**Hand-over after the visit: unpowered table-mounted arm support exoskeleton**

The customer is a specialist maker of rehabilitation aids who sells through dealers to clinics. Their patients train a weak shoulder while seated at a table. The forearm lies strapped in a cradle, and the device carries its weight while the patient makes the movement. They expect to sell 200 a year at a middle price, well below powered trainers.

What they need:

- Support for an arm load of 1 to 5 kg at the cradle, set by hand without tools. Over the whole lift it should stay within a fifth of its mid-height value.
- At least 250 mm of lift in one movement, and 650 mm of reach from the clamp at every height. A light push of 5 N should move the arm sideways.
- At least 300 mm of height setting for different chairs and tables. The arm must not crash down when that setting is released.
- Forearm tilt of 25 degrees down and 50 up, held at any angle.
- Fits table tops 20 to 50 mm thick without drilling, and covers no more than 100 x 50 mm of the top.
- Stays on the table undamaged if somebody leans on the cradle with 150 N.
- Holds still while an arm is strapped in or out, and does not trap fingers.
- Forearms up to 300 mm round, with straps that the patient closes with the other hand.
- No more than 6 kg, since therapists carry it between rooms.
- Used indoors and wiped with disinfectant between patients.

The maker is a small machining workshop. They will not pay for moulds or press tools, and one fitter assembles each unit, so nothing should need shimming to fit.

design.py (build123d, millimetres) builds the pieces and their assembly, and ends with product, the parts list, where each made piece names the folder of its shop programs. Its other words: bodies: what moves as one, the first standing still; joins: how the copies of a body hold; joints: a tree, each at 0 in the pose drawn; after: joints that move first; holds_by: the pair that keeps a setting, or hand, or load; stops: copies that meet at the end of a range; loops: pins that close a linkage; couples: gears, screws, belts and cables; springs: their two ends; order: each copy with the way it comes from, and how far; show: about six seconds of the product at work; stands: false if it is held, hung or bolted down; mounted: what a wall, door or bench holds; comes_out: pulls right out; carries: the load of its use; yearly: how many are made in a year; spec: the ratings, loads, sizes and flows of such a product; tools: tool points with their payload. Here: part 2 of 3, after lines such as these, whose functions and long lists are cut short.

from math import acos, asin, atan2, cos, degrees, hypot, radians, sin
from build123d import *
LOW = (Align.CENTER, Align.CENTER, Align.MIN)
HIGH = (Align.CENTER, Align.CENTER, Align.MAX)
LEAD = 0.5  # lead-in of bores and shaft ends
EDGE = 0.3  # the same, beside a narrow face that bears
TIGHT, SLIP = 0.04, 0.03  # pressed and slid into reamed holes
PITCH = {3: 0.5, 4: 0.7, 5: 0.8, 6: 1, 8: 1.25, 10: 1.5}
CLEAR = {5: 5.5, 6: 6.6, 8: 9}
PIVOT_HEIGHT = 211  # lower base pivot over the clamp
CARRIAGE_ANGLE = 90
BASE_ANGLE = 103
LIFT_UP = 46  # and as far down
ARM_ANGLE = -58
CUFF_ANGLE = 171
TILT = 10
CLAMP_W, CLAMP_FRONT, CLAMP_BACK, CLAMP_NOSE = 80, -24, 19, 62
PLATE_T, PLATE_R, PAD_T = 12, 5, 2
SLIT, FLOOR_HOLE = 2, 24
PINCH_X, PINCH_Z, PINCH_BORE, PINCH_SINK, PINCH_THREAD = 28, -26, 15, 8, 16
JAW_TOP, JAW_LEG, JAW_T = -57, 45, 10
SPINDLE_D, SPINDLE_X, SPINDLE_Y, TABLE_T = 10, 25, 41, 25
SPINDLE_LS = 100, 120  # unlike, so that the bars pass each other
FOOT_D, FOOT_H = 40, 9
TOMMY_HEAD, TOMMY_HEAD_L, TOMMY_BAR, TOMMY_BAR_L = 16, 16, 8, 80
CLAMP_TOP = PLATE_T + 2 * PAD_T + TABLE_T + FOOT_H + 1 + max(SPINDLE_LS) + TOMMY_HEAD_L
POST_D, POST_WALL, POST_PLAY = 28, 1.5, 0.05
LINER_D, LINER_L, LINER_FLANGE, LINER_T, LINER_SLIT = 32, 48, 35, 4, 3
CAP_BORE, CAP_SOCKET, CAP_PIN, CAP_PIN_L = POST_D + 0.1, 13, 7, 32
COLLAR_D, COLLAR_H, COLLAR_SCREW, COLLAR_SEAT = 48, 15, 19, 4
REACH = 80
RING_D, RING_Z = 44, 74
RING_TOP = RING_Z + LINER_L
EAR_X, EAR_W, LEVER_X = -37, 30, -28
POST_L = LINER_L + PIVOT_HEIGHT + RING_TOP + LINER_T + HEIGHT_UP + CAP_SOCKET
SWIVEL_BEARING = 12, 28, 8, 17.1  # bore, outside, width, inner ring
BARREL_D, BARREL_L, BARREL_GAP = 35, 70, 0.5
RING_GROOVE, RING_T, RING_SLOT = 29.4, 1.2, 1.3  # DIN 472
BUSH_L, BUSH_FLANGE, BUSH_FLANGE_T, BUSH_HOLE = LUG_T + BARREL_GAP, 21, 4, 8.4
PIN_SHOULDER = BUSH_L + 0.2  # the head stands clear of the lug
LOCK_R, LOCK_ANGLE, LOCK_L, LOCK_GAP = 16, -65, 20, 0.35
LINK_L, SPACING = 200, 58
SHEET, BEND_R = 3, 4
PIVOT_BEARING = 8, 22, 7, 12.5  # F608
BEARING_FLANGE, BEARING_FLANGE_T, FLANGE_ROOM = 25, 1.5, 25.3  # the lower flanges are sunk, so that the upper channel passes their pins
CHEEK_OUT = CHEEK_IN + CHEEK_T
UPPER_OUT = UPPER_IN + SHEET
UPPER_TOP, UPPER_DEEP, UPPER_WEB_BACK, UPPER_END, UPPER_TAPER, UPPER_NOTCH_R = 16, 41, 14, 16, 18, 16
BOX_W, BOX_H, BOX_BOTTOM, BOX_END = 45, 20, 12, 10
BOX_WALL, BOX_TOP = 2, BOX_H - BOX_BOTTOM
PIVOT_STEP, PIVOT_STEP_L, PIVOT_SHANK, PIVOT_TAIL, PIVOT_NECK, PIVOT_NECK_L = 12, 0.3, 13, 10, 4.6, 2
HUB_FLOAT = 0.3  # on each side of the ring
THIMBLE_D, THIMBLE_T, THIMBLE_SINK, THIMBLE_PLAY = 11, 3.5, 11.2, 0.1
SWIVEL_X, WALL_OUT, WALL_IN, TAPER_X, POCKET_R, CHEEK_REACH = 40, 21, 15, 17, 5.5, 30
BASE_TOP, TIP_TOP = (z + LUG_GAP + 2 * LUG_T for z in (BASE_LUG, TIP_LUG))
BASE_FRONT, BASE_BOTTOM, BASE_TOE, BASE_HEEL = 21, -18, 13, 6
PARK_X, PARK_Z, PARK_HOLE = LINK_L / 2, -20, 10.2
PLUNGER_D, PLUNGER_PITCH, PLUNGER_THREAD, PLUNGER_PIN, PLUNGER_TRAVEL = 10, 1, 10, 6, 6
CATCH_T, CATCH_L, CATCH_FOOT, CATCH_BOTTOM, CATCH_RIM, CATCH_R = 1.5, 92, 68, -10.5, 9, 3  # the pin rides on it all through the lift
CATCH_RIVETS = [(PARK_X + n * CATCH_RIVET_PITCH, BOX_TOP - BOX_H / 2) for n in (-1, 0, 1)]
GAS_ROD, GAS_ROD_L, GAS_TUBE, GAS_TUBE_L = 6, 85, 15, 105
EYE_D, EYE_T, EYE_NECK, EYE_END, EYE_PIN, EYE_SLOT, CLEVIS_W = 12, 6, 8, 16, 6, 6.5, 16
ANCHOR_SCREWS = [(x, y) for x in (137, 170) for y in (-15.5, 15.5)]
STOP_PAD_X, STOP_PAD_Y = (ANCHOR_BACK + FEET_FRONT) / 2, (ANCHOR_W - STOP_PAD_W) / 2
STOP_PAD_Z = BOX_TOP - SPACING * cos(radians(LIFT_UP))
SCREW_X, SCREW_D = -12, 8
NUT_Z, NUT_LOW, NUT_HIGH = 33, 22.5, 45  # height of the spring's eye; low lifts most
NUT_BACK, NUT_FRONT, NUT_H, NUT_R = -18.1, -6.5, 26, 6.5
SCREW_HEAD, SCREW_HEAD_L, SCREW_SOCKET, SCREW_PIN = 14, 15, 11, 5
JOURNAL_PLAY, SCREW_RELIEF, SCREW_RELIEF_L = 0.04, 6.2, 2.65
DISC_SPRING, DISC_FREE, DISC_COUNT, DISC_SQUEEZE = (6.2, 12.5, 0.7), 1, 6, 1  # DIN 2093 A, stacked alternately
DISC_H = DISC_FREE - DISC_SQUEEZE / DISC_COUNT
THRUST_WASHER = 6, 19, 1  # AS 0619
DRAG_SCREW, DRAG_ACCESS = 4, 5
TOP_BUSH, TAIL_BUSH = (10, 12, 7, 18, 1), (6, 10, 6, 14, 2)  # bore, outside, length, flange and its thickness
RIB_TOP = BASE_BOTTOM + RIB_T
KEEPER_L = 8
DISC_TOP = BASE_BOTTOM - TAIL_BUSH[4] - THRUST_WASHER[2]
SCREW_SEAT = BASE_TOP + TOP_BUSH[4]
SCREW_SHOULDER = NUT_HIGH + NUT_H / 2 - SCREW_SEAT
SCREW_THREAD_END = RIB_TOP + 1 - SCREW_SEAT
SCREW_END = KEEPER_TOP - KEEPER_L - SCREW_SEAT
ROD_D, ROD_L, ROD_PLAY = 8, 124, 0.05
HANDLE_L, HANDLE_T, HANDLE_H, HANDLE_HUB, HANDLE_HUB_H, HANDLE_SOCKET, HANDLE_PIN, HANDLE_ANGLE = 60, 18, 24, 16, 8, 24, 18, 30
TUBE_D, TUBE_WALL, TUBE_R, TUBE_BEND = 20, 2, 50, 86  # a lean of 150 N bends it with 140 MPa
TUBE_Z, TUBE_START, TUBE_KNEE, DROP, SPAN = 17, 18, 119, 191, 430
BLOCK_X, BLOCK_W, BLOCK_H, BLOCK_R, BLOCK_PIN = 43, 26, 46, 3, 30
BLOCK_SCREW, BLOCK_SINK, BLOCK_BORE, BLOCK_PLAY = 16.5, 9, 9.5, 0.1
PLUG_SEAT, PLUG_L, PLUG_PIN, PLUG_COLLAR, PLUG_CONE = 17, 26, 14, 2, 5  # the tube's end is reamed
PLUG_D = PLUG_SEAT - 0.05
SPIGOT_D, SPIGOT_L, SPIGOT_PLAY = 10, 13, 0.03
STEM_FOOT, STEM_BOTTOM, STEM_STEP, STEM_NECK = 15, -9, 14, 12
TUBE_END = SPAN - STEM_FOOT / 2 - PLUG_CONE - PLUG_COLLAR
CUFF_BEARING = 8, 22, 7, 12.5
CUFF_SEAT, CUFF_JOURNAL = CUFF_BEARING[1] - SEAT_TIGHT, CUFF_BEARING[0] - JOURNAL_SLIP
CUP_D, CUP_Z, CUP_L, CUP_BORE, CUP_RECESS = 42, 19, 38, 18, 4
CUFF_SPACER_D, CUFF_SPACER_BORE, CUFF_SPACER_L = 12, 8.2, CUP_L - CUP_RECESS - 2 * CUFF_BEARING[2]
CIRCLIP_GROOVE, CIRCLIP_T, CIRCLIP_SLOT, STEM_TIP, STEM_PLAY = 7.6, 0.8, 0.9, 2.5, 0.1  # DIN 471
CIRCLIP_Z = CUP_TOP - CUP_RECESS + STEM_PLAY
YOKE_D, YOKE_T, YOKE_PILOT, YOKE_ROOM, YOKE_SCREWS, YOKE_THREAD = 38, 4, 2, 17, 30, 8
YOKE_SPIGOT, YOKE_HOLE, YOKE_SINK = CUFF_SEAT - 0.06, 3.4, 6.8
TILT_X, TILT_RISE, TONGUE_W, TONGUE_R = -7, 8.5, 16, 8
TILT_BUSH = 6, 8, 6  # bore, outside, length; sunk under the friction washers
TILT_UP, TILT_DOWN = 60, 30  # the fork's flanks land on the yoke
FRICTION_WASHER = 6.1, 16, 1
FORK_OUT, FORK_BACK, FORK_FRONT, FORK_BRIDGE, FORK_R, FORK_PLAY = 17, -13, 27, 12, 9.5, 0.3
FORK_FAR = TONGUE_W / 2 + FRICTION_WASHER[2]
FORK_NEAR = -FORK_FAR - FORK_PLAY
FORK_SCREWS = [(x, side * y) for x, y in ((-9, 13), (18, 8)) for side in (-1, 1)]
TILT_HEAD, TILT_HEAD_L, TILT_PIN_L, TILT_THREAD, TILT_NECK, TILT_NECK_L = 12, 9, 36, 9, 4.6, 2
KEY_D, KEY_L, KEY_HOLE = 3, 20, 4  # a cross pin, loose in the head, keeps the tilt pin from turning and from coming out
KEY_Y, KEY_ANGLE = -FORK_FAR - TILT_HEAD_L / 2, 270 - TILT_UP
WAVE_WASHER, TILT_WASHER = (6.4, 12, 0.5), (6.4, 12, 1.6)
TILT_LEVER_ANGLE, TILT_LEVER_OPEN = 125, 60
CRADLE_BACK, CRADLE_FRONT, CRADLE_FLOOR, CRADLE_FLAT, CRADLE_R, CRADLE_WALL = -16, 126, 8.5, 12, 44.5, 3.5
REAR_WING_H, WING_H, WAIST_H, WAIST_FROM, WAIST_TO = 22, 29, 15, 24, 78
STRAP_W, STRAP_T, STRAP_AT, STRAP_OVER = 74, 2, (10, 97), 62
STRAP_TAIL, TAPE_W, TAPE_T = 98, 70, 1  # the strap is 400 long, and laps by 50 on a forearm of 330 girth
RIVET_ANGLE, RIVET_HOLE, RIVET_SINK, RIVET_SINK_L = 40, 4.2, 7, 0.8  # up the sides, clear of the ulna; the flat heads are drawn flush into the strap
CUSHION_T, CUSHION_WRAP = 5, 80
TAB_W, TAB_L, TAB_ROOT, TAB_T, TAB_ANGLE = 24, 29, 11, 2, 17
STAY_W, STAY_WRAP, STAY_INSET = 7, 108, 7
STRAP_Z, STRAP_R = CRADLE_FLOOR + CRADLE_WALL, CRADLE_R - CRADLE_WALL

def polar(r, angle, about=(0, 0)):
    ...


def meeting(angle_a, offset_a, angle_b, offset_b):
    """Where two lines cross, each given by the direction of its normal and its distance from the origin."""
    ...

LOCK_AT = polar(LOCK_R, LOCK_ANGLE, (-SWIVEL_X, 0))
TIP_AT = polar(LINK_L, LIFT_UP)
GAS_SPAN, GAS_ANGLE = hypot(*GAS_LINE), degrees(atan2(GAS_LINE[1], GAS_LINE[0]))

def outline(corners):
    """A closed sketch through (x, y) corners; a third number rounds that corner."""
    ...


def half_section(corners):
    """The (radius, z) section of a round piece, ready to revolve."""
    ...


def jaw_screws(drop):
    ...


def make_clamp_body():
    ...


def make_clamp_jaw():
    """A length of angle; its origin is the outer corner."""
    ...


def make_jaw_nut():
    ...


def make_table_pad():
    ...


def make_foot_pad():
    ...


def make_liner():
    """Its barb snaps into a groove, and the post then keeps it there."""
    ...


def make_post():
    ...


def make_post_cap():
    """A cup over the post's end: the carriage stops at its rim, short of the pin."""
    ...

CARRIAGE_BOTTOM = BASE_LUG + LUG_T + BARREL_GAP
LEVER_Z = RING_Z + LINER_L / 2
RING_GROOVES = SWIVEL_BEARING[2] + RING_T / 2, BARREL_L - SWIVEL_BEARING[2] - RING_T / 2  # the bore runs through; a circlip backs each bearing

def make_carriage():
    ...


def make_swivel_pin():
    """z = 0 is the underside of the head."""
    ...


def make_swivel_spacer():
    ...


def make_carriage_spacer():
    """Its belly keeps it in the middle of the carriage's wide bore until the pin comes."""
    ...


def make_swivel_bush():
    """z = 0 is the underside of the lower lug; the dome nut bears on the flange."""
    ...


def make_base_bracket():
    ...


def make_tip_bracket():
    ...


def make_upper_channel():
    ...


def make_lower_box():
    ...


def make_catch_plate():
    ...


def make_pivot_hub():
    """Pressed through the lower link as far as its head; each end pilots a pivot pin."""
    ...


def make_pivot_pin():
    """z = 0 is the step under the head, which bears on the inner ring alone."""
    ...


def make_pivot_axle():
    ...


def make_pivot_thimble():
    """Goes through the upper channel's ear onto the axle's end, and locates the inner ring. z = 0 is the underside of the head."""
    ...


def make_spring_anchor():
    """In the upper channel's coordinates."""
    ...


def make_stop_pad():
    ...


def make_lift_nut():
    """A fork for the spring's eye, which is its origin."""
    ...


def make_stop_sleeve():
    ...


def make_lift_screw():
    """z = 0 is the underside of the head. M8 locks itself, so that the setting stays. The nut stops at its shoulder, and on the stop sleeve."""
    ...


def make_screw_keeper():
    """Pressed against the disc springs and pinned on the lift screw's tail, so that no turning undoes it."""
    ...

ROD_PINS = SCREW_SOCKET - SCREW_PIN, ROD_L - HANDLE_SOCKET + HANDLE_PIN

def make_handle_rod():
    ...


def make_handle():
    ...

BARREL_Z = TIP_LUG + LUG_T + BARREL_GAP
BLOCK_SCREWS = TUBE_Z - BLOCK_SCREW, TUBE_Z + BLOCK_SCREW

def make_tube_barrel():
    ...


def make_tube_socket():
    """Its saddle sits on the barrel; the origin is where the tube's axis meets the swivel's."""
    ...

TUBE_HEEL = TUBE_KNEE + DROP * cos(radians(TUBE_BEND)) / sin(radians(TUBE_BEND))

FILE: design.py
def make_s_tube():
    with BuildPart() as tube:
        with BuildLine(Plane.XZ):
            FilletPolyline((TUBE_START, 0), (TUBE_KNEE, 0), (TUBE_HEEL, -DROP), (TUBE_END, -DROP), radius=TUBE_R)
        with BuildSketch(Plane.YZ.offset(TUBE_START)):
            Circle(TUBE_D / 2)
            Circle(TUBE_D / 2 - TUBE_WALL, mode=Mode.SUBTRACT)
        sweep()
        with Locations(Pos(BLOCK_PIN, 0, 0) * Rot(90, 0, 0), Pos(TUBE_END - PLUG_PIN, 0, -DROP) * Rot(90, 0, 0)):
            Hole(2, TUBE_D)
        with Locations(Pos(TUBE_END, 0, -DROP) * Rot(0, 90, 0)):
            Hole(PLUG_SEAT / 2, PLUG_L + 1)
    return tube.part


PLUG_NECK = PLUG_COLLAR + PLUG_CONE


def make_tube_plug():
    """z = 0 is the tube's end; the spigot crosses the cuff stem."""
    r, spigot, end = PLUG_D / 2, (SPIGOT_D - SPIGOT_PLAY) / 2, PLUG_NECK + SPIGOT_L
    with BuildPart() as plug:
        revolve(half_section([(0, -PLUG_L), (r - 1, -PLUG_L), (r, 1 - PLUG_L), (r, 0), (TUBE_D / 2, 0), (TUBE_D / 2, PLUG_COLLAR), (spigot, PLUG_NECK), (spigot, end - LEAD), (spigot - LEAD, end), (0, end)]))
        with Locations(Pos(0, 0, -PLUG_PIN) * Rot(90, 0, 0), Pos(0, 0, PLUG_NECK + STEM_FOOT / 2) * Rot(0, 90, 0)):
            Hole(2, TUBE_D)
    return plug.part


STEM_TOP = CIRCLIP_Z + STEM_TIP
STEM_PIN_L = 18


def make_cuff_stem():
    foot, neck, r, groove = STEM_FOOT / 2, STEM_NECK / 2, CUFF_JOURNAL / 2, CIRCLIP_GROOVE / 2
    clip = CIRCLIP_Z + CIRCLIP_T
    with BuildPart() as stem:
        revolve(half_section([(0, STEM_BOTTOM), (foot - 1, STEM_BOTTOM), (foot, STEM_BOTTOM + 1), (foot, STEM_STEP - 1), (foot - 1, STEM_STEP), (neck, STEM_STEP), (neck, CUP_Z), (r, CUP_Z),
                              (r, clip - CIRCLIP_SLOT), (groove, clip - CIRCLIP_SLOT), (groove, clip), (r, clip), (r, STEM_TOP - LEAD), (r - LEAD, STEM_TOP), (0, STEM_TOP)]))
        with Locations(Rot(0, 90, 0)):
            Hole(SPIGOT_D / 2)
        with Locations(Pos(0, 0, STEM_BOTTOM) * Rot(180, 0, 0)):
            Hole(2, STEM_PIN_L + 1)
    return stem.part


# ---------------------------------------------------------------- cuff


def make_cuff_barrel():
    r, seat, width, bore = CUP_D / 2, CUFF_SEAT / 2, CUFF_BEARING[2], CUP_BORE / 2
    upper = CUP_L - CUP_RECESS - width
    with BuildPart() as barrel:
        revolve(half_section([(seat + LEAD, 0), (r - 1, 0), (r, 1), (r, CUP_L - 1), (r - 1, CUP_L), (seat + LEAD, CUP_L), (seat, CUP_L - LEAD), (seat, upper), (bore, upper), (bore, width), (seat, width), (seat, LEAD)]))
        with Locations((0, 0, CUP_L)), PolarLocations(YOKE_SCREWS / 2, 3):
            Hole(1.5, YOKE_THREAD + 1)
    return barrel.part


def make_cuff_spacer():
    with BuildPart() as spacer:
        Cylinder(CUFF_SPACER_D / 2, CUFF_SPACER_L, align=LOW)
        Hole(CUFF_SPACER_BORE / 2)
    return spacer.part


def tongue_side():
    top = YOKE_T + TILT_RISE
    with BuildSketch(mode=Mode.PRIVATE) as side:
        with Locations((TILT_X, top)):
            Circle(TONGUE_R)
            Rectangle(2 * TONGUE_R, TILT_RISE, align=(Align.CENTER, Align.MAX))
    return side.sketch.face()


def make_yoke():
    """z = 0 is the barrel's top; the pilot centres it in the bearing seat."""
    r, pilot = YOKE_D / 2, YOKE_SPIGOT / 2
    with BuildPart() as yoke:
        revolve(half_section([(0, 0), (YOKE_ROOM / 2, 0), (YOKE_ROOM / 2, -YOKE_PILOT), (pilot - LEAD, -YOKE_PILOT), (pilot, LEAD - YOKE_PILOT), (pilot, 0), (r, 0), (r, YOKE_T), (0, YOKE_T)]))
        extrude(Plane.XZ * tongue_side(), TONGUE_W / 2, both=True)
        with Locations(Pos(TILT_X, 0, YOKE_T + TILT_RISE) * Rot(90, 0, 0)):
            Hole(TILT_BUSH[1] / 2)
        with Locations((0, 0, YOKE_T)), PolarLocations(YOKE_SCREWS / 2, 3):
            CounterSinkHole(YOKE_HOLE / 2, YOKE_SINK / 2, YOKE_T, 90)
    return yoke.part


def fork_side():
    """Each flank lies flat on the yoke at one end of the tilt."""
    rear, front = (270 - TILT_UP, TILT_RISE), (270 + TILT_DOWN, TILT_RISE)
    return outline([(FORK_BACK, CRADLE_FLOOR), (*meeting(0, FORK_BACK, *rear), 2), (*meeting(*rear, *front), FORK_R), (*meeting(*front, 0, FORK_FRONT), 2), (FORK_FRONT, CRADLE_FLOOR)])


KEY_PLACE = Pos(0, KEY_Y, 0) * Rot(0, 90 - KEY_ANGLE, 0)  # z points out of the fork's rear flank


def make_cradle_fork():
    """In the cradle's coordinates. The tilt pin's head slides in the near cheek."""
    with BuildPart() as fork:
        extrude(Plane.XZ * fork_side(), FORK_OUT, both=True)
        with Locations((FORK_BRIDGE, FORK_NEAR, 0)):
            Box(FORK_BRIDGE - FORK_BACK, FORK_FAR - FORK_NEAR, 2 * FORK_R, align=(Align.MAX, Align.MIN, Align.CENTER), mode=Mode.SUBTRACT)
        with Locations(Pos(0, -FORK_OUT, 0) * Rot(90, 0, 0)):
            Hole(TILT_BUSH[0] / 2)
            CounterSinkHole(TILT_HEAD / 2, TILT_HEAD / 2 + EDGE, FORK_OUT, 90)
        with Locations(KEY_PLACE):
            Hole(KEY_D / 2)
        with Locations(*[(x, y, CRADLE_FLOOR) for x, y in FORK_SCREWS]):
            Hole(1.5)
    return fork.part


def make_tilt_pin():
    """z = 0 is the underside of the head, which bears on the near friction washer."""
    r, head = (TILT_BUSH[0] - SLIP) / 2, (TILT_HEAD - SLIP) / 2
    neck, tail = TILT_NECK / 2, TILT_THREAD - TILT_PIN_L
    with BuildPart() as pin:
        revolve(half_section([(0, -TILT_PIN_L), (2.2, -TILT_PIN_L), (3, 0.8 - TILT_PIN_L), (3, tail), (neck, tail), (neck, tail + TILT_NECK_L), (r - EDGE, tail + TILT_NECK_L), (r, tail + TILT_NECK_L + EDGE),
                              (r, 0), (head, 0), (head, TILT_HEAD_L - LEAD), (head - LEAD, TILT_HEAD_L), (0, TILT_HEAD_L)]))
        with Locations(Pos(0, 0, TILT_HEAD_L / 2) * Rot(0, 90, 0)):
            Hole(KEY_HOLE / 2)
    return pin.part


def rivet_places(radius):
    """A strap's two rivets, that far from the centres of the cradle's round sides; z points at the forearm."""
    return [Pos(0, side * CRADLE_FLAT / 2, CRADLE_FLOOR + CRADLE_R) * Rot(side * RIVET_ANGLE, 0, 0) * Pos(0, 0, -radius) for side in (-1, 1)]


def trough(floor, radius, wall, wrap):
    """Section (y, z) of a flat floor at that height with a round side rising on each hand."""
    with BuildSketch(mode=Mode.PRIVATE) as section:
        with BuildLine():
            sides = [CenterArc((s * CRADLE_FLAT / 2, floor + radius), radius - wall / 2, -90, s * wrap) for s in (1, -1)]
            Line(sides[0] @ 0, sides[1] @ 0)
        trace(line_width=wall)
    return section.sketch


def make_cradle():
    floor, rear, wing, waist = (CRADLE_FLOOR + h for h in (0, REAR_WING_H, WING_H, WAIST_H))
    side = [(CRADLE_BACK, 0), (CRADLE_BACK, rear, 12), (WAIST_FROM, rear, 22), (WAIST_FROM + 20, waist, 22), (WAIST_TO - 14, waist, 14), (WAIST_TO, wing, 14), (CRADLE_FRONT, wing, 18), (CRADLE_FRONT, 0)]
    with BuildPart() as cradle:
        extrude(Plane.YZ.offset(CRADLE_BACK) * trough(floor, CRADLE_R, CRADLE_WALL, 90), CRADLE_FRONT - CRADLE_BACK, dir=(1, 0, 0))
        extrude(Plane.XZ * outline(side), 2 * CRADLE_R, both=True, mode=Mode.INTERSECT)
        with Locations((FORK_BACK, 0, floor)):
            Box(FORK_FRONT - FORK_BACK, 2 * FORK_OUT, CRADLE_WALL, align=(Align.MIN, Align.CENTER, Align.MIN))
        with Locations(*[(x, y, STRAP_Z) for x, y in FORK_SCREWS]):
            CounterSinkHole(YOKE_HOLE / 2, YOKE_SINK / 2, CRADLE_WALL, 90)
        with Locations(*[Pos(x, 0, 0) * place * Rot(180, 0, 0) for x in STRAP_AT for place in rivet_places(CRADLE_R)]):
            CounterBoreHole(RIVET_HOLE / 2, RIVET_SINK / 2, RIVET_SINK_L, CRADLE_WALL + 1)
    return cradle.part


# Outside radii of the strap's near side, of its far side, and of the flap that closes over the near side
STRAP_NEAR_R, STRAP_FAR_R = STRAP_R - TAPE_T / 2, STRAP_R + STRAP_T / 2
STRAP_FLAP_R = STRAP_NEAR_R + TAPE_T + STRAP_T
STRAP_TAIL_R = STRAP_FAR_R - STRAP_T - TAPE_T
TAPE_R = STRAP_NEAR_R + TAPE_T


def make_strap():
    """Loop fabric. The flap closes anywhere on the near end, whose spare length lies inside the far side. z = 0 is the underside."""
    y, half = CRADLE_FLAT / 2, STRAP_T / 2
    with BuildPart() as strap:
        with BuildSketch(Plane.YZ):
            with BuildLine():
                tail = CenterArc((y, STRAP_FAR_R), STRAP_TAIL_R - half, 90, -STRAP_TAIL)
                near = CenterArc((-y, STRAP_NEAR_R), STRAP_NEAR_R - half, -90, -180)
                far = CenterArc((y, STRAP_FAR_R), STRAP_FAR_R - half, -90, 180)
                flap = CenterArc((-y, STRAP_NEAR_R), STRAP_FLAP_R - half, 90, STRAP_OVER)
                Line(tail @ 0, near @ 1)
                Line(near @ 0, far @ 0)
                Line(far @ 1, flap @ 0)
            trace(line_width=STRAP_T)
        extrude(amount=STRAP_W / 2, both=True)
        with Locations(*[Pos(0, 0, -STRAP_Z) * place for place in rivet_places(STRAP_R)]):
            Hole(RIVET_HOLE / 2, 2 * STRAP_T)
    return strap.part


def make_hook_tape():
    """Lines the strap's flap. Its origin is on its back, where the flap begins."""
    with BuildPart() as tape:
        with BuildSketch(Plane.XZ):
            Rectangle(TAPE_W, TAPE_T, align=(Align.CENTER, Align.MIN))
        revolve(axis=Axis((0, 0, TAPE_R), (1, 0, 0)), revolution_arc=STRAP_OVER)
    return tape.part


CUSHION_L = STRAP_AT[1] - STRAP_AT[0] + STRAP_W


def make_cushion():
    with BuildPart() as cushion:
        extrude(Plane.YZ * trough(0, STRAP_R - STRAP_T, CUSHION_T, CUSHION_WRAP), CUSHION_L, dir=(1, 0, 0))
    return cushion.part


def make_pull_tab():
    """Curved to the strap's flap, about the x axis; it faces +z and its ring points to -y."""
    with BuildPart() as tab:
        with BuildSketch():
            with Locations((0, -TAB_ROOT / 2)):
                Ellipse(TAB_W / 2, TAB_L / 2)
                Ellipse(TAB_W / 6, TAB_L / 5, mode=Mode.SUBTRACT)
            with Locations((0, TAB_L / 2 - 2)):
                RectangleRounded(TAB_W - 4, TAB_ROOT + 4, 2)
        extrude(amount=2 * STRAP_FLAP_R)
        with BuildSketch(Plane.YZ):
            Circle(STRAP_FLAP_R + TAB_T)
            Circle(STRAP_FLAP_R, mode=Mode.SUBTRACT)
        extrude(amount=TAB_W, both=True, mode=Mode.INTERSECT)
    return tab.part


def make_strap_stay():
    """Keeps the wrist strap's flap arched, so that one hand can close it. Curved about the x axis."""
    with BuildPart() as stay:
        with BuildSketch(Plane.XZ), Locations((0, STRAP_FLAP_R + TAB_T / 2)):
            RectangleRounded(STAY_W, TAB_T, 0.5)
        revolve(axis=Axis.X, revolution_arc=STAY_WRAP)
    return stay.part


# ---------------------------------------------------------------- standard parts


def make_ring(bore, outside, thickness):
    with BuildPart() as ring:
        Cylinder(outside / 2, thickness, align=LOW)
        Hole(bore / 2)
    return ring.part


def make_inner_ring(bore, outside, width, ring):
    return make_ring(bore, ring, width)


def make_outer_ring(bore, outside, width, ring, flange=0):
    """With its two shields. A flange lies at z = 0."""
    r, gap, shield = outside / 2, ring / 2 + 0.1, outside / 2 - 0.18 * (outside - bore)
    rim = [(flange / 2, 0), (flange / 2, BEARING_FLANGE_T), (r, BEARING_FLANGE_T)] if flange else [(r - 0.3, 0), (r, 0.3)]
    with BuildPart() as outer:
        revolve(half_section([(gap, 0.3), (shield, 0.3), (shield, 0), *rim, (r, width - 0.3), (r - 0.3, width), (shield, width), (shield, width - 0.3), (gap, width - 0.3)]))
    return outer.part


def make_socket_screw(d, length, head, height, key):
    with BuildPart() as screw:
        Cylinder(head / 2, height, align=LOW)
        Cylinder(d / 2, length, align=HIGH)
        chamfer(screw.edges().group_by(Axis.Z)[0] + screw.edges().group_by(Axis.Z)[-1], LEAD)
        with BuildSketch(Plane.XY.offset(height)):
            RegularPolygon(key / 2, 6, major_radius=False)
        extrude(amount=-max(0.55 * height, 2), mode=Mode.SUBTRACT)
    return screw.part


def make_anchor_screw():
    with BuildPart() as screw:
        revolve(half_section([(0, -10), (1.9, -10), (2.5, -9.4), (2.5, 0), (4.75, 0), (4.75, 0.4), (3, 2.75, 3), (0, 2.75)]))
        with BuildSketch(Plane.XY.offset(2.75)):
            RegularPolygon(1.5, 6, major_radius=False)
        extrude(amount=-2.1, mode=Mode.SUBTRACT)
    return screw.part


def make_sunk_screw(d, length, key):
    """ISO 10642; z = 0 is the top of the head."""
    r, head, tip = d / 2, 1.12 * d, d / 10
    with BuildPart() as screw:
        revolve(half_section([(0, -length), (r - tip, -length), (r, tip - length), (r, r - head), (head, 0), (0, 0)]))
        with BuildSketch():
            RegularPolygon(key / 2, 6, major_radius=False)
        extrude(amount=-0.65 * key, mode=Mode.SUBTRACT)
    return screw.part


def make_dome_nut():
    with BuildPart() as nut:
        with BuildSketch():
            RegularPolygon(6.5, 6, major_radius=False)
        extrude(amount=6.4)
        revolve(half_section([(0, 6.4), (6.15, 6.4), (6.15, 16, 6), (0, 16)]))
        Hole(4, 9.6)
    return nut.part


def make_spring_pin(d, length):
    """Centred on its origin."""
    with BuildPart() as pin:
        Cylinder(d / 2, length)
        chamfer(pin.edges().filter_by(GeomType.CIRCLE), 0.6, 0.3)
        Hole(0.3 * d)
        Box(d, 0.12 * d, length, align=(Align.MIN, Align.CENTER, Align.CENTER), mode=Mode.SUBTRACT)
    return pin.part


def make_bush(bore, outside, length, flange, flange_t):
    r, end = outside / 2, flange_t - length
    with BuildPart() as bush:
        revolve(half_section([(bore / 2, end), (r - 0.3, end), (r, end + 0.5), (r, 0), (flange / 2, 0), (flange / 2, flange_t), (bore / 2 + 0.3, flange_t), (bore / 2, flange_t - 0.3)]))
    return bush.part


def make_eye_pin():
    """Centred on its origin."""
    with BuildPart() as pin:
        Cylinder(EYE_PIN / 2, CLEVIS_W)
        chamfer(pin.edges().filter_by(GeomType.CIRCLE), LEAD)
    return pin.part


def gas_eye():
    """About the y axis, with its neck and shoulder along z."""
    with BuildPart(mode=Mode.PRIVATE) as eye:
        with BuildSketch(Plane.XZ):
            Circle(EYE_D / 2)
            Rectangle(EYE_NECK, EYE_END, align=(Align.CENTER, Align.MIN))
            Circle(EYE_PIN / 2 + SLIP, mode=Mode.SUBTRACT)
        extrude(amount=EYE_T / 2, both=True)
        with Locations((0, 0, EYE_END)):
            Cylinder(EYE_NECK / 2 + 1.2, 3, align=HIGH)
    return eye.part


def make_gas_tube():
    r, bore, end = GAS_TUBE / 2, GAS_ROD / 2 + 0.1, EYE_END + GAS_TUBE_L
    with BuildPart() as tube:
        revolve(half_section([(0, EYE_END), (r, EYE_END, 2), (r, end, 1.5), (bore, end), (bore, EYE_END + 6), (0, EYE_END + 6)]))
        with Locations((0, 0, end - 9)):
            Torus(r + 0.6, 1.2, mode=Mode.SUBTRACT)
        add(gas_eye())
    return tube.part


def make_gas_rod():
    with BuildPart() as rod:
        with Locations((0, 0, EYE_END)):
            Cylinder(GAS_ROD / 2, GAS_ROD_L, align=LOW)
        add(gas_eye())
    return rod.part


def make_circlip():
    inner = CIRCLIP_GROOVE / 2
    with BuildPart() as clip:
        with BuildSketch():
            with Locations((0, 0.3)):
                Circle(inner + 1.2)
            with Locations((-2.1, -2.3), (2.1, -2.3)):
                Rectangle(2.4, 7, align=(Align.CENTER, Align.MAX))
            Circle(inner + 3.2, mode=Mode.INTERSECT)
            Circle(inner, mode=Mode.SUBTRACT)
            Rectangle(1.8, 10, align=(Align.CENTER, Align.MAX), mode=Mode.SUBTRACT)
            with Locations((-2.1, -5.4), (2.1, -5.4)):
                Circle(0.6, mode=Mode.SUBTRACT)
        extrude(amount=CIRCLIP_T)
    return clip.part


def make_bore_circlip():
    outer = RING_GROOVE / 2
    with BuildPart() as clip:
        with BuildSketch():
            Circle(outer)
            with Locations((0, -0.6)):
                Circle(outer - 2.3, mode=Mode.SUBTRACT)
            with Locations((0, -outer)):
                Rectangle(13.4, 10.6)
            Circle(outer, mode=Mode.INTERSECT)
            Circle(outer - 4.8, mode=Mode.SUBTRACT)
            Rectangle(5.4, outer + 1, align=(Align.CENTER, Align.MAX), mode=Mode.SUBTRACT)
            with Locations((-4.7, -11.3), (4.7, -11.3)):
                Circle(1, mode=Mode.SUBTRACT)
        extrude(amount=RING_T / 2, both=True)
    return clip.part


def make_knurled(d, length, head, disc, height):
    """A thumb screw."""
    with BuildPart() as knurled:
        with BuildSketch(Plane.XY.offset(height)):
            Circle(head / 2)
            with PolarLocations(head / 2, 24):
                Rectangle(0.7, 0.7, rotation=45, mode=Mode.SUBTRACT)
        extrude(amount=-disc)
        Cylinder(head / 4, height, align=LOW)
        revolve(half_section([(0, 0), (0, -length), (d / 2 - LEAD, -length), (d / 2, LEAD - length), (d / 2, 0)]))
    return knurled.part


def make_plunger_body():
    """z = 0 is the face of the sheet."""
    with BuildPart() as body:
        Cylinder(PLUNGER_D / 2, PLUNGER_THREAD, align=HIGH)
        chamfer(body.edges().group_by(Axis.Z)[0], LEAD)
        with BuildSketch():
            RegularPolygon(7, 6, major_radius=False)
        extrude(amount=4)
        Hole(PLUNGER_PIN / 2 + SLIP)
    return body.part


def make_plunger():
    """Drawn back, in its rest position."""
    r, knob = PLUNGER_PIN / 2, 4.3 + PLUNGER_TRAVEL
    with BuildPart() as plunger:
        revolve(half_section([(0, -PLUNGER_THREAD), (r - LEAD, -PLUNGER_THREAD), (r, LEAD - PLUNGER_THREAD), (r, knob), (7, knob), (7, knob + 6, 5), (10.5, knob + 11, 2), (10.5, knob + 17, 4), (0, knob + 17)]))
    return plunger.part


def make_plunger_nut():
    with BuildPart() as nut:
        with BuildSketch():
            RegularPolygon(8, 6, major_radius=False)
        extrude(amount=5)
        revolve(half_section([(PLUNGER_D / 2, 0), (8, 0), (9.7, 1), (9.7, 4), (8, 5), (PLUNGER_D / 2, 5)]), mode=Mode.INTERSECT)
    return nut.part


def make_blind_rivet():
    """As set, with its mandrel. z = 0 is the underside of the head."""
    back = -CATCH_T - BOX_WALL
    with BuildPart() as rivet:
        revolve(half_section([(0, back - 5.6), (1.8, back - 5.6, 1), (2.2, back - 4), (2.9, back - 1.6, 1), (2.9, back, 0.6), (2, back), (2, 0), (4.2, 0), (4.2, 0.6), (2.7, 1.6, 3), (1.2, 1.7), (1.2, 0.5), (0, 0.5)]))
    return rivet.part


def make_disc_spring():
    """As fitted. Its outer edge stands on z = 0."""
    bore, outside, thickness = DISC_SPRING
    with BuildPart() as disc:
        revolve(half_section([(outside / 2, 0), (outside / 2, thickness), (bore / 2, DISC_H), (bore / 2, DISC_H - thickness)]))
    return disc.part


def make_drag_screw():
    """z = 0 is the end of its nylon tip."""
    r = DRAG_SCREW / 2
    with BuildPart() as screw:
        revolve(half_section([(0, 0), (1, 0), (1, 1), (r - 0.4, 1), (r, 1.4), (r, 5.6), (r - 0.4, 6), (0, 6)]))
        with BuildSketch(Plane.XY.offset(6)):
            RegularPolygon(1, 6, major_radius=False)
        extrude(amount=-2.5, mode=Mode.SUBTRACT)
    return screw.part


def make_rivet():
    """As set. z = 0 is the top of the flat head."""
    rim = RIVET_SINK_L - CRADLE_WALL - STRAP_T
    with BuildPart() as rivet:
        revolve(half_section([(0, 0), (4.5, 0, 0.4), (4.5, -0.7), (2, -0.7), (2, rim), (3.2, rim), (3.2, rim - 0.7, 0.5), (1.4, rim - 0.7, 0.5), (1.4, -2), (0, -2)]))
    return rivet.part


def make_safety_collar():
    """Slit toward +x; its screw comes from -y."""
    with BuildPart() as collar:
        Cylinder(COLLAR_D / 2, COLLAR_H)
        chamfer(collar.edges().filter_by(GeomType.CIRCLE), 0.8)
        Hole(POST_D / 2)
        Box(COLLAR_D, SLIT, COLLAR_H, align=(Align.MIN, Align.CENTER, Align.CENTER), mode=Mode.SUBTRACT)
        with Locations(Pos(COLLAR_SCREW, -COLLAR_D / 2, 0) * Rot(90, 0, 0)):
            CounterBoreHole(CLEAR[6] / 2, 5.3, COLLAR_D / 2 - COLLAR_SEAT, COLLAR_D / 2)
            Hole(3, COLLAR_D)
    return collar.part


def make_clamp_screw(length):
    """With its fixed bar. z = 0 is the top of the head; a ball at the tip carries the thrust pad."""
    r, head = SPINDLE_D / 2, TOMMY_HEAD / 2
    with BuildPart() as screw:
        with Locations(Pos(0, 0, -TOMMY_HEAD_L / 2) * Rot(0, 90, 0)):
            Cylinder(TOMMY_BAR / 2, TOMMY_BAR_L)
        fillet(screw.edges().filter_by(GeomType.CIRCLE), 2)
        revolve(half_section([(0, -TOMMY_HEAD_L), (head, -TOMMY_HEAD_L, 2), (head, 0), (r, 0), (r, length - 1), (r - 1, length), (3, length), (3, length + 3), (0, length + 3)]))
        with Locations((0, 0, length + 4)):
            Sphere(4)
    return screw.part


def make_thrust_pad():
    """z = 0 is the middle of the ball."""
    with BuildPart() as pad:
        revolve(half_section([(0, -3), (7, -3), (FOOT_D / 2, FOOT_H - 6), (FOOT_D / 2, FOOT_H - 3), (0, FOOT_H - 3)]))
        Sphere(4, mode=Mode.SUBTRACT)
        Cylinder(3.3, 4, align=HIGH, mode=Mode.SUBTRACT)
    return pad.part


def make_lever_insert():
    with BuildPart() as insert:
        revolve(half_section([(0, -30), (3.2, -30), (4, -29.2), (4, 0), (6, 0), (6.5, 0.5), (6.5, 6), (5.7, 6), (5.7, 14), (2.2, 14), (2.2, 23), (4.2, 23), (4.2, 25.5), (0, 25.5)]))
    return insert.part


def make_lever_handle():
    with BuildPart() as lever:
        for x, z, w, h in [(0, 18, 11.5, 9), (19, 22.5, 10, 8), (41, 31, 12, 8), (63, 35, 12.5, 7.5)]:
            with BuildSketch(Plane((x, 0, z), x_dir=(0, 1, 0), z_dir=(1, 0, 0))):
                Ellipse(w / 2, h / 2)
        loft()
        fillet(lever.edges().group_by(Axis.X)[-1], 1.8)
        revolve(half_section([(0, 6), (9.25, 6), (8.1, 26, 1.5), (0, 26)]))
        revolve(half_section([(0, 6), (5.8, 6), (5.8, 14), (2.3, 14), (2.3, 17), (4.4, 17), (4.4, 26), (0, 26)]), mode=Mode.SUBTRACT)
    return lever.part


def make_tilt_nut():
    """The tapped insert of the tilt lever."""
    with BuildPart() as insert:
        revolve(half_section([(3, 0), (4.8, 0), (5.25, 0.5), (5.25, 3.5), (4.3, 3.5), (4.3, 11.5), (1.7, 11.5), (1.7, 16), (3.2, 16), (3.2, 19), (0, 19), (0, 10), (3, 10)]))
    return insert.part


def make_tilt_lever():
    with BuildPart() as lever:
        for x, z, w, h in [(0, 14, 8.5, 7), (13.5, 17, 7.5, 6), (29, 24, 9, 6), (45, 27, 9.5, 5.5)]:
            with BuildSketch(Plane((x, 0, z), x_dir=(0, 1, 0), z_dir=(1, 0, 0))):
                Ellipse(w / 2, h / 2)
        loft()
        fillet(lever.edges().group_by(Axis.X)[-1], 1.4)
        revolve(half_section([(0, 3.5), (7, 3.5), (6.2, 20, 1), (0, 20)]))
        revolve(half_section([(0, 3.5), (4.4, 3.5), (4.4, 11.5), (1.8, 11.5), (1.8, 12.5), (3.4, 12.5), (3.4, 20), (0, 20)]), mode=Mode.SUBTRACT)
    return lever.part


# ---------------------------------------------------------------- places

CLAMP = Pos(0, 0, CLAMP_TOP)
JAW = CLAMP * Pos(0, CLAMP_BACK, JAW_TOP)
FEET = [CLAMP * Pos(x, SPINDLE_Y, -PLATE_T - 2 * PAD_T - TABLE_T) for x in (-SPINDLE_X, SPINDLE_X)]
BALLS = [foot * Pos(0, 0, 3 - FOOT_H) for foot in FEET]
SPINDLES = [ball * Pos(0, 0, -length - 4) for ball, length in zip(BALLS, SPINDLE_LS)]
POST = CLAMP * Pos(0, 0, -LINER_L)
CAP = POST * Pos(0, 0, POST_L - CAP_SOCKET)
CARRIAGE = CLAMP * Pos(0, 0, PIVOT_HEIGHT) * Rot(0, 0, CARRIAGE_ANGLE)
COLLAR = CARRIAGE * Pos(0, 0, RING_Z - COLLAR_H / 2) * Rot(0, 0, -90)
LEVER = CARRIAGE * Pos(LEVER_X, -EAR_W / 2, LEVER_Z) * Rot(90, 0, 0)
BASE_SWIVEL = CARRIAGE * Pos(REACH, 0, CARRIAGE_BOTTOM)
BASE = CARRIAGE * Pos(REACH, 0, 0) * Rot(0, 0, BASE_ANGLE) * Pos(SWIVEL_X, 0, 0)
LOWER = BASE * Rot(0, -LIFT_UP, 0)
UPPER = BASE * Pos(0, 0, SPACING) * Rot(0, -LIFT_UP, 0)
TIP = BASE * Pos(TIP_AT[0], 0, TIP_AT[1])
SCREW = BASE * Pos(SCREW_X, 0, SCREW_SEAT) * Rot(0, 0, HANDLE_ANGLE)
ROD = SCREW * Pos(0, 0, SCREW_HEAD_L - SCREW_SOCKET)
KEEPER = SCREW * Pos(0, 0, SCREW_END + KEEPER_L / 2)
NUT = BASE * Pos(0, 0, NUT_Z)
ROD_EYE = NUT * Rot(0, 90 - GAS_ANGLE, 0)
TUBE_EYE = ROD_EYE * Pos(0, 0, GAS_SPAN) * Rot(0, 180, 0)
DRAG = NUT * Pos(SCREW_X, -SCREW_D / 2, 0) * Rot(90, 0, 0)
DISCS = [BASE * Pos(SCREW_X, 0, DISC_TOP - 2 * (n // 2 + n % 2) * DISC_H) * Rot(0 if n % 2 else 180, 0, 0) for n in range(DISC_COUNT)]
CATCH = LOWER * Pos(0, -BOX_W / 2, 0) * Rot(90, 0, 0)
PARK = UPPER * Pos(PARK_X, -UPPER_OUT, PARK_Z) * Rot(90, 0, 0)

LOCK = BASE * Pos(*LOCK_AT, CARRIAGE_BOTTOM - LOCK_GAP - LOCK_L) * Rot(180, 0, 0)
ARM = TIP * Pos(SWIVEL_X, 0, 0) * Rot(0, 0, ARM_ANGLE)
ARM_SWIVEL = ARM * Pos(0, 0, BARREL_Z)
TUBE = ARM * Pos(0, 0, TUBE_Z)
STEM = TUBE * Pos(SPAN, 0, -DROP)
CUP = STEM * Rot(0, 0, CUFF_ANGLE) * Pos(0, 0, CUP_Z)
YOKE = CUP * Pos(0, 0, CUP_L)
HINGE = YOKE * Pos(TILT_X, 0, YOKE_T + TILT_RISE)
CRADLE = HINGE * Rot(0, -TILT, 0)
TILT_PIN = CRADLE * Pos(0, -FORK_FAR, 0) * Rot(90, 0, 0) * Rot(0, 0, KEY_ANGLE)
KEY = CRADLE * KEY_PLACE * Pos(0, 0, TILT_RISE - EDGE - KEY_L / 2)
TILT_SEAT = CRADLE * Pos(0, FORK_OUT, 0) * Rot(-90, 0, 0)
TILT_LEVER = TILT_SEAT * Pos(0, 0, WAVE_WASHER[2] + TILT_WASHER[2]) * Rot(0, 0, TILT_LEVER_ANGLE)
SWIVELS = BASE_SWIVEL, ARM_SWIVEL
SWIVEL_SEATS = [swivel * Pos(0, 0, z) for swivel in SWIVELS for z in (0, BARREL_L - SWIVEL_BEARING[2])]
CUFF_SEATS = [CUP * Pos(0, 0, z) for z in (0, CUP_L - CUP_RECESS - CUFF_BEARING[2])]
STRAP_AXES = [CRADLE * Pos(x, -CRADLE_FLAT / 2, STRAP_Z + STRAP_NEAR_R) for x in STRAP_AT]
RIVETS = [CRADLE * Pos(x, 0, 0) * place for x in STRAP_AT for place in rivet_places(STRAP_R - STRAP_T)]
# The eight pivots, each with z pointing outward: base left, base right, tip left, tip right
LOWER_PIVOTS, UPPER_PIVOTS = ([link * Pos(x, 0, 0) * Rot(-90 * s, 0, 0) for x in (0, LINK_L) for s in (1, -1)] for link in (LOWER, UPPER))
LOWER_SEATS, UPPER_SEATS = ([p * Pos(0, 0, y) * Rot(180, 0, 0) for p in pivots] for pivots, y in ((LOWER_PIVOTS, CHEEK_OUT), (UPPER_PIVOTS, CHEEK_OUT + BEARING_FLANGE_T)))
PIVOT_SEATS = LOWER_SEATS + UPPER_SEATS
PIN_SEATS = [p * Pos(0, 0, CHEEK_OUT + play) for p, play in zip(LOWER_PIVOTS, (HUB_FLOAT, 0) * 2)]
ACROSS = Rot(90, 0, 0)

if __name__ == "__main__":
    liner, strap, tape, tab, rivet, blind_rivet = make_liner(), make_strap(), make_hook_tape(), make_pull_tab(), make_rivet(), make_blind_rivet()
    swivel_pin, swivel_bush, dome_nut, tilt_bush = make_swivel_pin(), make_swivel_bush(), make_dome_nut(), make_ring(*TILT_BUSH)
    m8_screw, socket_screw, anchor_screw = make_socket_screw(8, 25, 13, 8, 6), make_socket_screw(5, 25, 8.5, 5, 4), make_anchor_screw()
    yoke_screw, axle_screw = make_sunk_screw(3, 10, 2), make_sunk_screw(5, 12, 3)
    swivel_inner, swivel_outer = make_inner_ring(*SWIVEL_BEARING), make_outer_ring(*SWIVEL_BEARING)
    pivot_inner, pivot_outer = make_inner_ring(*PIVOT_BEARING), make_outer_ring(*PIVOT_BEARING, BEARING_FLANGE)
    cuff_inner, cuff_outer = make_inner_ring(*CUFF_BEARING), make_outer_ring(*CUFF_BEARING)
    hub, pivot_pin, axle, thimble, eye_pin, screw_pin = make_pivot_hub(), make_pivot_pin(), make_pivot_axle(), make_pivot_thimble(), make_eye_pin(), make_spring_pin(3, SCREW_HEAD)
    bore_circlip, stop_pad, disc_spring, friction_washer = make_bore_circlip(), make_stop_pad(), make_disc_spring(), make_ring(*FRICTION_WASHER)
    jaw_nut, thrust_pad, foot_pad = make_jaw_nut(), make_thrust_pad(), make_foot_pad()
    assembly = Compound(children=[
        CLAMP * make_clamp_body(),  # Clamp body-1
        JAW * make_clamp_jaw(),  # Clamp jaw-1
        *[CLAMP * Pos(x, SPINDLE_Y, JAW_TOP) * jaw_nut for x in (-SPINDLE_X, SPINDLE_X)],  # Jaw nut
        *[CLAMP * Pos(x, CLAMP_BACK + JAW_T, z) * Rot(-90, 0, 0) * m8_screw for x, z in jaw_screws(0)],  # Clamp bolt
        CLAMP * Pos(PINCH_X, CLAMP_BACK - PINCH_SINK, PINCH_Z) * Rot(-90, 0, 0) * m8_screw,  # Clamp bolt-3
        CLAMP * Pos(0, 0, -PLATE_T - PAD_T) * make_table_pad(),  # Table pad-1
        SPINDLES[0] * Rot(0, 0, 90) * make_clamp_screw(SPINDLE_LS[0]),  # Clamp screw-1
        SPINDLES[1] * make_clamp_screw(SPINDLE_LS[1]),  # Long clamp screw-1
        *[ball * thrust_pad for ball in BALLS],  # Thrust pad
        *[foot * foot_pad for foot in FEET],  # Foot pad
        CLAMP * liner,  # Post liner-1
        POST * make_post(),  # Post-1
        CAP * make_post_cap(),  # Post cap-1
        CAP * Pos(0, 0, CAP_PIN) * Rot(0, 90, 0) * make_spring_pin(4, CAP_PIN_L),  # Cap pin-1
        COLLAR * make_safety_collar(),  # Safety collar-1
        COLLAR * Pos(COLLAR_SCREW, -COLLAR_SEAT, 0) * ACROSS * make_socket_screw(6, 16, 10, 6, 5),  # Collar screw-1
        CARRIAGE * make_carriage(),  # Carriage-1
        CARRIAGE * Pos(0, 0, RING_TOP) * Rot(0, 0, 180) * liner,  # Carriage liner-1
        LEVER * make_ring(8.4, 16, 1.6),  # Lever washer-1
        LEVER * Pos(0, 0, 1.6) * make_lever_insert(),  # Lever stud-1
        LEVER * Pos(0, 0, 1.6) * Rot(0, 0, -90) * make_lever_handle(),  # Clamping lever-1
        *[BASE_SWIVEL * Pos(0, 0, z) * bore_circlip for z in RING_GROOVES],  # Bore circlip
        *[seat * swivel_inner for seat in SWIVEL_SEATS],  # Swivel bearing inner
        *[seat * swivel_outer for seat in SWIVEL_SEATS],  # Swivel bearing outer
        BASE_SWIVEL * Pos(0, 0, BARREL_L / 2) * make_carriage_spacer(),  # Carriage spacer-1
        ARM_SWIVEL * Pos(0, 0, SWIVEL_BEARING[2]) * make_swivel_spacer(),  # Swivel spacer-1
        *[swivel * Pos(0, 0, BARREL_L + PIN_SHOULDER) * swivel_pin for swivel in SWIVELS],  # Swivel pin
        *[swivel * Pos(0, 0, -BUSH_L) * swivel_bush for swivel in SWIVELS],  # Swivel bush
        *[swivel * Pos(0, 0, -BUSH_L - BUSH_FLANGE_T) * Rot(180, 0, 0) * dome_nut for swivel in SWIVELS],  # Dome nut
        BASE * make_base_bracket(),  # Base bracket-1
        LOCK * make_knurled(6, LOCK_L, 24, 5, 15),  # Swivel lock screw-1
        TIP * make_tip_bracket(),  # Tip bracket-1
        LOWER * make_lower_box(),  # Lower box-1
        UPPER * make_upper_channel(),  # Upper channel-1
        PARK * make_plunger_body(),  # Plunger body-1
        PARK * make_plunger(),  # Parking plunger-1
        PARK * Pos(0, 0, -SHEET) * Rot(180, 0, 0) * make_plunger_nut(),  # Plunger nut-1
        CATCH * make_catch_plate(),  # Catch plate-1
        *[CATCH * Pos(x, z, CATCH_T) * blind_rivet for x, z in CATCH_RIVETS],  # Catch rivet
        *[seat * pivot_inner for seat in PIVOT_SEATS],  # Pivot bearing inner
        *[seat * pivot_outer for seat in PIVOT_SEATS],  # Pivot bearing outer
        *[p * hub for p in LOWER_PIVOTS[1::2]],  # Pivot hub
        *[seat * pivot_pin for seat in PIN_SEATS],  # Pivot pin
        *[p * axle for p in UPPER_PIVOTS[1::2]],  # Pivot axle
        *[p * Pos(0, 0, UPPER_OUT) * thimble for p in UPPER_PIVOTS],  # Pivot thimble
        *[p * Pos(0, 0, UPPER_OUT + THIMBLE_T) * axle_screw for p in UPPER_PIVOTS],  # Axle screw
        *[UPPER * Pos(STOP_PAD_X, y, STOP_PAD_Z) * stop_pad for y in (-STOP_PAD_Y, STOP_PAD_Y)],  # Stop pad
        UPPER * make_spring_anchor(),  # Spring anchor-1
        *[UPPER * Pos(x, y, UPPER_TOP) * anchor_screw for x, y in ANCHOR_SCREWS],  # Anchor screw
        TUBE_EYE * make_gas_tube(),  # Gas spring tube-1
        ROD_EYE * make_gas_rod(),  # Gas spring rod-1
        *[eye * ACROSS * eye_pin for eye in (ROD_EYE, TUBE_EYE)],  # Eye pin
        SCREW * make_lift_screw(),  # Lift screw-1
        KEEPER * make_screw_keeper(),  # Screw keeper-1
        KEEPER * ACROSS * screw_pin,  # Keeper pin-1
        BASE * Pos(SCREW_X, 0, DISC_TOP) * make_ring(*THRUST_WASHER),  # Thrust washer-1
        *[place * disc_spring for place in DISCS],  # Disc spring
        NUT * make_lift_nut(),  # Lift nut-1
        DRAG * make_drag_screw(),  # Drag screw-1
        BASE * Pos(SCREW_X, 0, RIB_TOP) * make_stop_sleeve(),  # Stop sleeve-1
        BASE * Pos(SCREW_X, 0, BASE_TOP) * make_bush(*TOP_BUSH),  # Top bush-1
        BASE * Pos(SCREW_X, 0, BASE_BOTTOM) * Rot(180, 0, 0) * make_bush(*TAIL_BUSH),  # Tail bush-1
        ROD * make_handle_rod(),  # Handle rod-1
        ROD * Pos(0, 0, ROD_L - HANDLE_SOCKET) * make_handle(),  # Handle-1
        ROD * Pos(0, 0, ROD_PINS[0]) * ACROSS * screw_pin,  # Rod pin-1
        ROD * Pos(0, 0, ROD_PINS[1]) * Rot(0, 90, 0) * make_spring_pin(3, 40),  # Handle pin-1
        ARM_SWIVEL * make_tube_barrel(),  # Tube barrel-1
        TUBE * make_tube_socket(),  # Tube socket-1
        *[ARM * Pos(BLOCK_X - BLOCK_SINK, 0, z) * Rot(0, 90, 0) * socket_screw for z in BLOCK_SCREWS],  # Socket screw
        TUBE * make_s_tube(),  # S-tube-1
        TUBE * Pos(BLOCK_PIN, 0, 0) * ACROSS * make_spring_pin(4, BLOCK_W),  # Socket pin-1
        TUBE * Pos(TUBE_END, 0, -DROP) * Rot(0, 90, 0) * make_tube_plug(),  # Tube plug-1
        TUBE * Pos(TUBE_END - PLUG_PIN, 0, -DROP) * ACROSS * make_spring_pin(4, TUBE_D),  # Plug pin-1
        STEM * make_cuff_stem(),  # Cuff stem-1
        STEM * Pos(0, 0, STEM_BOTTOM + STEM_PIN_L / 2) * make_spring_pin(4, STEM_PIN_L),  # Stem pin-1
        *[seat * cuff_inner for seat in CUFF_SEATS],  # Cuff bearing inner
        *[seat * cuff_outer for seat in CUFF_SEATS],  # Cuff bearing outer
        CUP * Pos(0, 0, CUFF_BEARING[2]) * make_cuff_spacer(),  # Cuff spacer-1
        STEM * Pos(0, 0, CIRCLIP_Z) * make_circlip(),  # Circlip-1
        CUP * make_cuff_barrel(),  # Cuff barrel-1
        YOKE * make_yoke(),  # Yoke-1
        *[YOKE * Pos(*polar(YOKE_SCREWS / 2, a), YOKE_T - 0.04) * yoke_screw for a in (0, 120, 240)],  # Yoke screw
        *[HINGE * Rot(a, 0, 0) * Pos(0, 0, TONGUE_W / 2 - LEAD - TILT_BUSH[2]) * tilt_bush for a in (90, -90)],  # Tilt bush
        *[HINGE * Rot(a, 0, 0) * Pos(0, 0, TONGUE_W / 2) * friction_washer for a in (90, -90)],  # Friction washer
        CRADLE * make_cradle_fork(),  # Cradle fork-1
        CRADLE * make_cradle(),  # Cradle-1
        *[CRADLE * Pos(x, y, STRAP_Z - 0.04) * yoke_screw for x, y in FORK_SCREWS],  # Fork screw
        TILT_PIN * make_tilt_pin(),  # Tilt pin-1
        KEY * make_spring_pin(KEY_D, KEY_L),  # Key pin-1
        TILT_SEAT * make_ring(*WAVE_WASHER),  # Wave washer-1
        TILT_SEAT * Pos(0, 0, WAVE_WASHER[2]) * make_ring(*TILT_WASHER),  # Tilt washer-1
        TILT_LEVER * make_tilt_nut(),  # Tilt lock nut-1
        TILT_LEVER * make_tilt_lever(),  # Tilt lever-1
        *[CRADLE * Pos(x, 0, STRAP_Z) * strap for x in STRAP_AT],  # Strap
        *[place * rivet for place in RIVETS],  # Rivet
        CRADLE * Pos(STRAP_AT[0] - STRAP_W / 2, 0, STRAP_Z + STRAP_T) * make_cushion(),  # Cushion-1
        *[axis * Pos(0, 0, TAPE_R) * Rot(180, 0, 0) * tape for axis in STRAP_AXES],  # Hook tape
        *[axis * Rot(90 - TAB_ANGLE, 0, 0) * tab for axis in STRAP_AXES],  # Pull tab
        STRAP_AXES[1] * Pos(STAY_INSET - STRAP_W / 2, 0, 0) * make_strap_stay(),  # Strap stay-1
    ])


# ---------------------------------------------------------------- product


def at(place, x=0, y=0, z=0):
    return [round(v, 4) for v in (place * Pos(x, y, z)).position]


def way(place, x=0, y=0, z=0):
    return [round(b - a, 6) for a, b in zip(place.position, (place * Pos(x, y, z)).position)]


def copies(name, *numbers):
    return [f"{name}-{n}" for n in numbers]


def thread(male, d, start, end):
    return {"male": male, "d": d, "pitch": PITCH[d], "from": list(start), "to": list(end)}


def made(folder, material, finish, **more):
    return {"folder": folder, "material": material, "finish": finish, **more}


def bought(name, material, finish, grams, **more):
    return {"bought": name, "material": material, "finish": finish, "grams": grams, **more}


def spring_pin(size, grams):
    return bought(f"slotted spring pin ISO 8752 {size}, heavy duty", "spring steel", "stainless steel", grams)


def put(names, place=None, x=0, y=0, z=0, travel=0):
    step = {"put": names if isinstance(names, list) else [names]}
    return step if place is None else {**step, "from": way(place, x, y, z), "travel": travel}


def bearing(name, n):
    return [f"{name} bearing inner-{n}", f"{name} bearing outer-{n}"]


def swivel_fastening(n, place):
    return [put(f"Swivel pin-{n}", place, z=1, travel=100), put(f"Dome nut-{n}", place, z=-1, travel=25)]


def pivot_bearings(*numbers):
    return [put(bearing("Pivot", n), PIVOT_SEATS[n - 1], z=-1, travel=10) for n in numbers]


def pivot_pins(*numbers):
    return [put(f"Pivot pin-{n}", LOWER_PIVOTS[n - 1], z=1, travel=28) for n in numbers]


def pivot_axle(n):
    ends = [put(f"{name}-{end}", UPPER_PIVOTS[end - 1], z=1, travel=15) for name in ("Pivot thimble", "Axle screw") for end in (2 * n - 1, 2 * n)]
    return [put(f"Pivot axle-{n}", BASE, y=1, travel=80), *ends]


def clamp_screw(length, grams):
    return bought(f"tommy screw M10 x {length}, ball end 8, fixed bar 8 x 80", "zinc steel", "zinc steel", grams, threads=[thread(True, SPINDLE_D, (0, 0, 0), (0, 0, length))])


def sewn_strap(n, *more):
    steps = [put(f"Strap-{n}"), put(f"Hook tape-{n}", CRADLE, x=1, travel=80), put(f"Pull tab-{n}", CRADLE, y=-1, travel=15), *more]
    return {"group": f"strap {n}", "steps": steps}


ALUMINIUM, STAINLESS, WHITE, BLACK, POLISHED = "aluminium 6061-T6", "stainless steel 303", "#eef0e8 paint", "#101016 anodised aluminium", "polished stainless steel"
TILT_LOCK = "tapped clamping lever M6, lever 45 mm, zinc"
CLAMPING_LEVER = "adjustable clamping lever M8 x 30, lever 63 mm, zinc"
F608 = "flanged ball bearing F608-2RS, 8 x 22 x 7"
GAS_SPRING = "gas spring 6/15, stroke 60, length 205, 400 N, progression 1.2, low friction, free-running, end damping over the last 15 mm of extension, with bushed eyes"
PLUNGER = "index plunger, short, M10 x 1 x 10, pin 6, stroke 6, spring loaded, with rest position"
DISC_STACK = copies("Disc spring", *range(1, DISC_COUNT + 1))
UP = [0, 0, 1]
TURN = 360
COLLAR_DOWN, HEIGHT_DOWN = PIVOT_HEIGHT + RING_Z - COLLAR_H - LINER_T, PIVOT_HEIGHT + BASE_BOTTOM

product = {
    "name": "Table-mounted arm support exoskeleton, passive",
    "yearly": 200,
    "pieces": {
        "Clamp body": made("clamp_body", ALUMINIUM, "#d3d8e0 anodised aluminium", threads=[thread(False, 8, (PINCH_X, -SLIT / 2, PINCH_Z), (PINCH_X, -SLIT / 2 - PINCH_THREAD, PINCH_Z))]),
        "Clamp jaw": made("clamp_jaw", ALUMINIUM, "#d3d8e0 anodised aluminium"),
        "Jaw nut": made("jaw_nut", "free-cutting steel 11SMnPb30", "zinc steel"),
        "Clamp bolt": {"bought": "ISO4762 M8x25"},
        "Table pad": made("table_pad", "rubber NBR", "black rubber"),
        "Foot pad": made("foot_pad", "rubber NBR", "black rubber"),
        "Clamp screw": clamp_screw(SPINDLE_LS[0], 104),
        "Long clamp screw": clamp_screw(SPINDLE_LS[1], 114),
        "Thrust pad": bought("steel swivel thrust pad 40 with snap ring, for ball end 8, 10 kN", "case-hardening steel 16MnCr5", "blackened steel", 56),
        "Post liner": made("liner", "acetal (POM)", "black plastic"),
        "Carriage liner": made("liner", "acetal (POM)", "white plastic"),
        "Post": made("post", "stainless steel 304", POLISHED),
        "Post cap": made("post_cap", "acetal (POM)", "black plastic"),
        "Cap pin": spring_pin("4 x 32", 1.8),
        "Safety collar": bought("slit clamping collar 28 x 48 x 15", "aluminium", BLACK, 44, threads=[thread(False, 6, (COLLAR_SCREW, SLIT / 2, 0), (COLLAR_SCREW, 13, 0))]),
        "Collar screw": {"bought": "ISO4762 M6x16"},
        "Carriage": made("carriage", ALUMINIUM, BLACK),
        "Lever washer": {"bought": "ISO7089 M8"},
        "Lever stud": bought(CLAMPING_LEVER, "mild steel", "blackened steel", 24.7, threads=[thread(True, 8, (0, 0, 0), (0, 0, -30))]),
        "Clamping lever": bought(CLAMPING_LEVER, "zinc die casting", "black powder coat", 60),
        "Bore circlip": bought("bore circlip DIN 472 28 x 1.2, groove 29.4 x 1.3", "spring steel", "blackened spring steel", 1.8, flexible=True),
        "Swivel bearing inner": {"bought": "BEARING 6001"},
        "Swivel bearing outer": {"bought": "BEARING 6001"},
        "Swivel spacer": made("swivel_spacer", ALUMINIUM, "aluminium"),
        "Carriage spacer": made("carriage_spacer", ALUMINIUM, "aluminium"),
        "Swivel pin": made("swivel_pin", STAINLESS, "stainless steel"),
        "Swivel bush": made("swivel_bush", STAINLESS, "stainless steel"),
        "Dome nut": {"bought": "DIN1587 M8", "finish": "chrome"},  # 5 N m, with thread lock
        "Base bracket": made("base_bracket", ALUMINIUM, WHITE),
        "Swivel lock screw": bought("knurled thumb screw M6 x 20, high, head 24 x 15, with brass tip", STAINLESS, "stainless steel", 29.7, threads=[thread(True, 6, (0, 0, 0), (0, 0, -LOCK_L))]),
        "Tip bracket": made("tip_bracket", ALUMINIUM, WHITE),
        "Lower box": made("lower_box", "aluminium 6063-T6", WHITE),
        "Upper channel": made("upper_channel", "aluminium 5052-H32", WHITE),
        "Plunger body": bought(PLUNGER, "mild steel", "zinc steel", 8, threads=[{**thread(True, PLUNGER_D, (0, 0, 0), (0, 0, -PLUNGER_THREAD)), "pitch": PLUNGER_PITCH}]),
        "Parking plunger": bought(PLUNGER, "hardened stainless steel, knob of pa6", "black plastic", 12),
        "Plunger nut": {"bought": "ISO4035 M10x1"},  # with thread lock
        "Catch plate": made("catch_plate", "stainless steel 304", "stainless steel"),
        "Catch rivet": bought("steel blind rivet 4 x 8, dome, zinc steel, grip 2.5 to 4.5", "mild steel", "zinc steel", 1.3, set=True),
        "Pivot bearing inner": bought(F608, "bearing steel 100Cr6", "steel", 3.5),
        "Pivot bearing outer": bought(F608, "bearing steel 100Cr6", "steel", 9.5),
        "Pivot hub": made("pivot_hub", "aluminium 7075-T6", "aluminium"),
        "Pivot pin": made("pivot_pin", "steel C45", "blackened steel", threads=[thread(True, 6, (0, 0, -PIVOT_SHANK - PIVOT_NECK_L), (0, 0, -PIVOT_SHANK - PIVOT_TAIL))]),  # 4 N m, with thread lock
        "Pivot axle": made("pivot_axle", "steel C45", "blackened steel"),
        "Pivot thimble": made("pivot_thimble", "steel C45", "blackened steel"),
        "Axle screw": {"bought": "ISO10642 M5x12", "finish": "blackened steel"},  # 3 N m against its fellow, with thread lock
        "Stop pad": made("stop_pad", "rubber NBR", "black rubber"),  # 90 Shore A
        "Spring anchor": made("spring_anchor", ALUMINIUM, "aluminium"),
        "Anchor screw": {"bought": "ISO7380 M5x10"},  # with thread lock
        "Gas spring tube": bought(GAS_SPRING, "mild steel", "black paint", 52),
        "Gas spring rod": bought(GAS_SPRING, "steel, nitrided", "blackened steel", 28),
        "Eye pin": bought("hardened dowel pin ISO 8734 6 x 16", "bearing steel 100Cr6", "steel", 3.5),
        "Lift screw": made("lift_screw", "alloy steel 42CrMo4", "zinc steel", threads=[thread(True, SCREW_D, (0, 0, SCREW_THREAD_END), (0, 0, SCREW_SHOULDER - SCREW_RELIEF_L))]),  # from quenched and tempered bar
        "Screw keeper": made("screw_keeper", STAINLESS, "stainless steel"),
        "Keeper pin": spring_pin("3 x 14", 0.5),
        "Lift nut": made("lift_nut", "brass C360", "brass", threads=[thread(False, SCREW_D, *[(SCREW_X, 0, s * NUT_H / 2) for s in (-1, 1)])]),  # thread and back greased
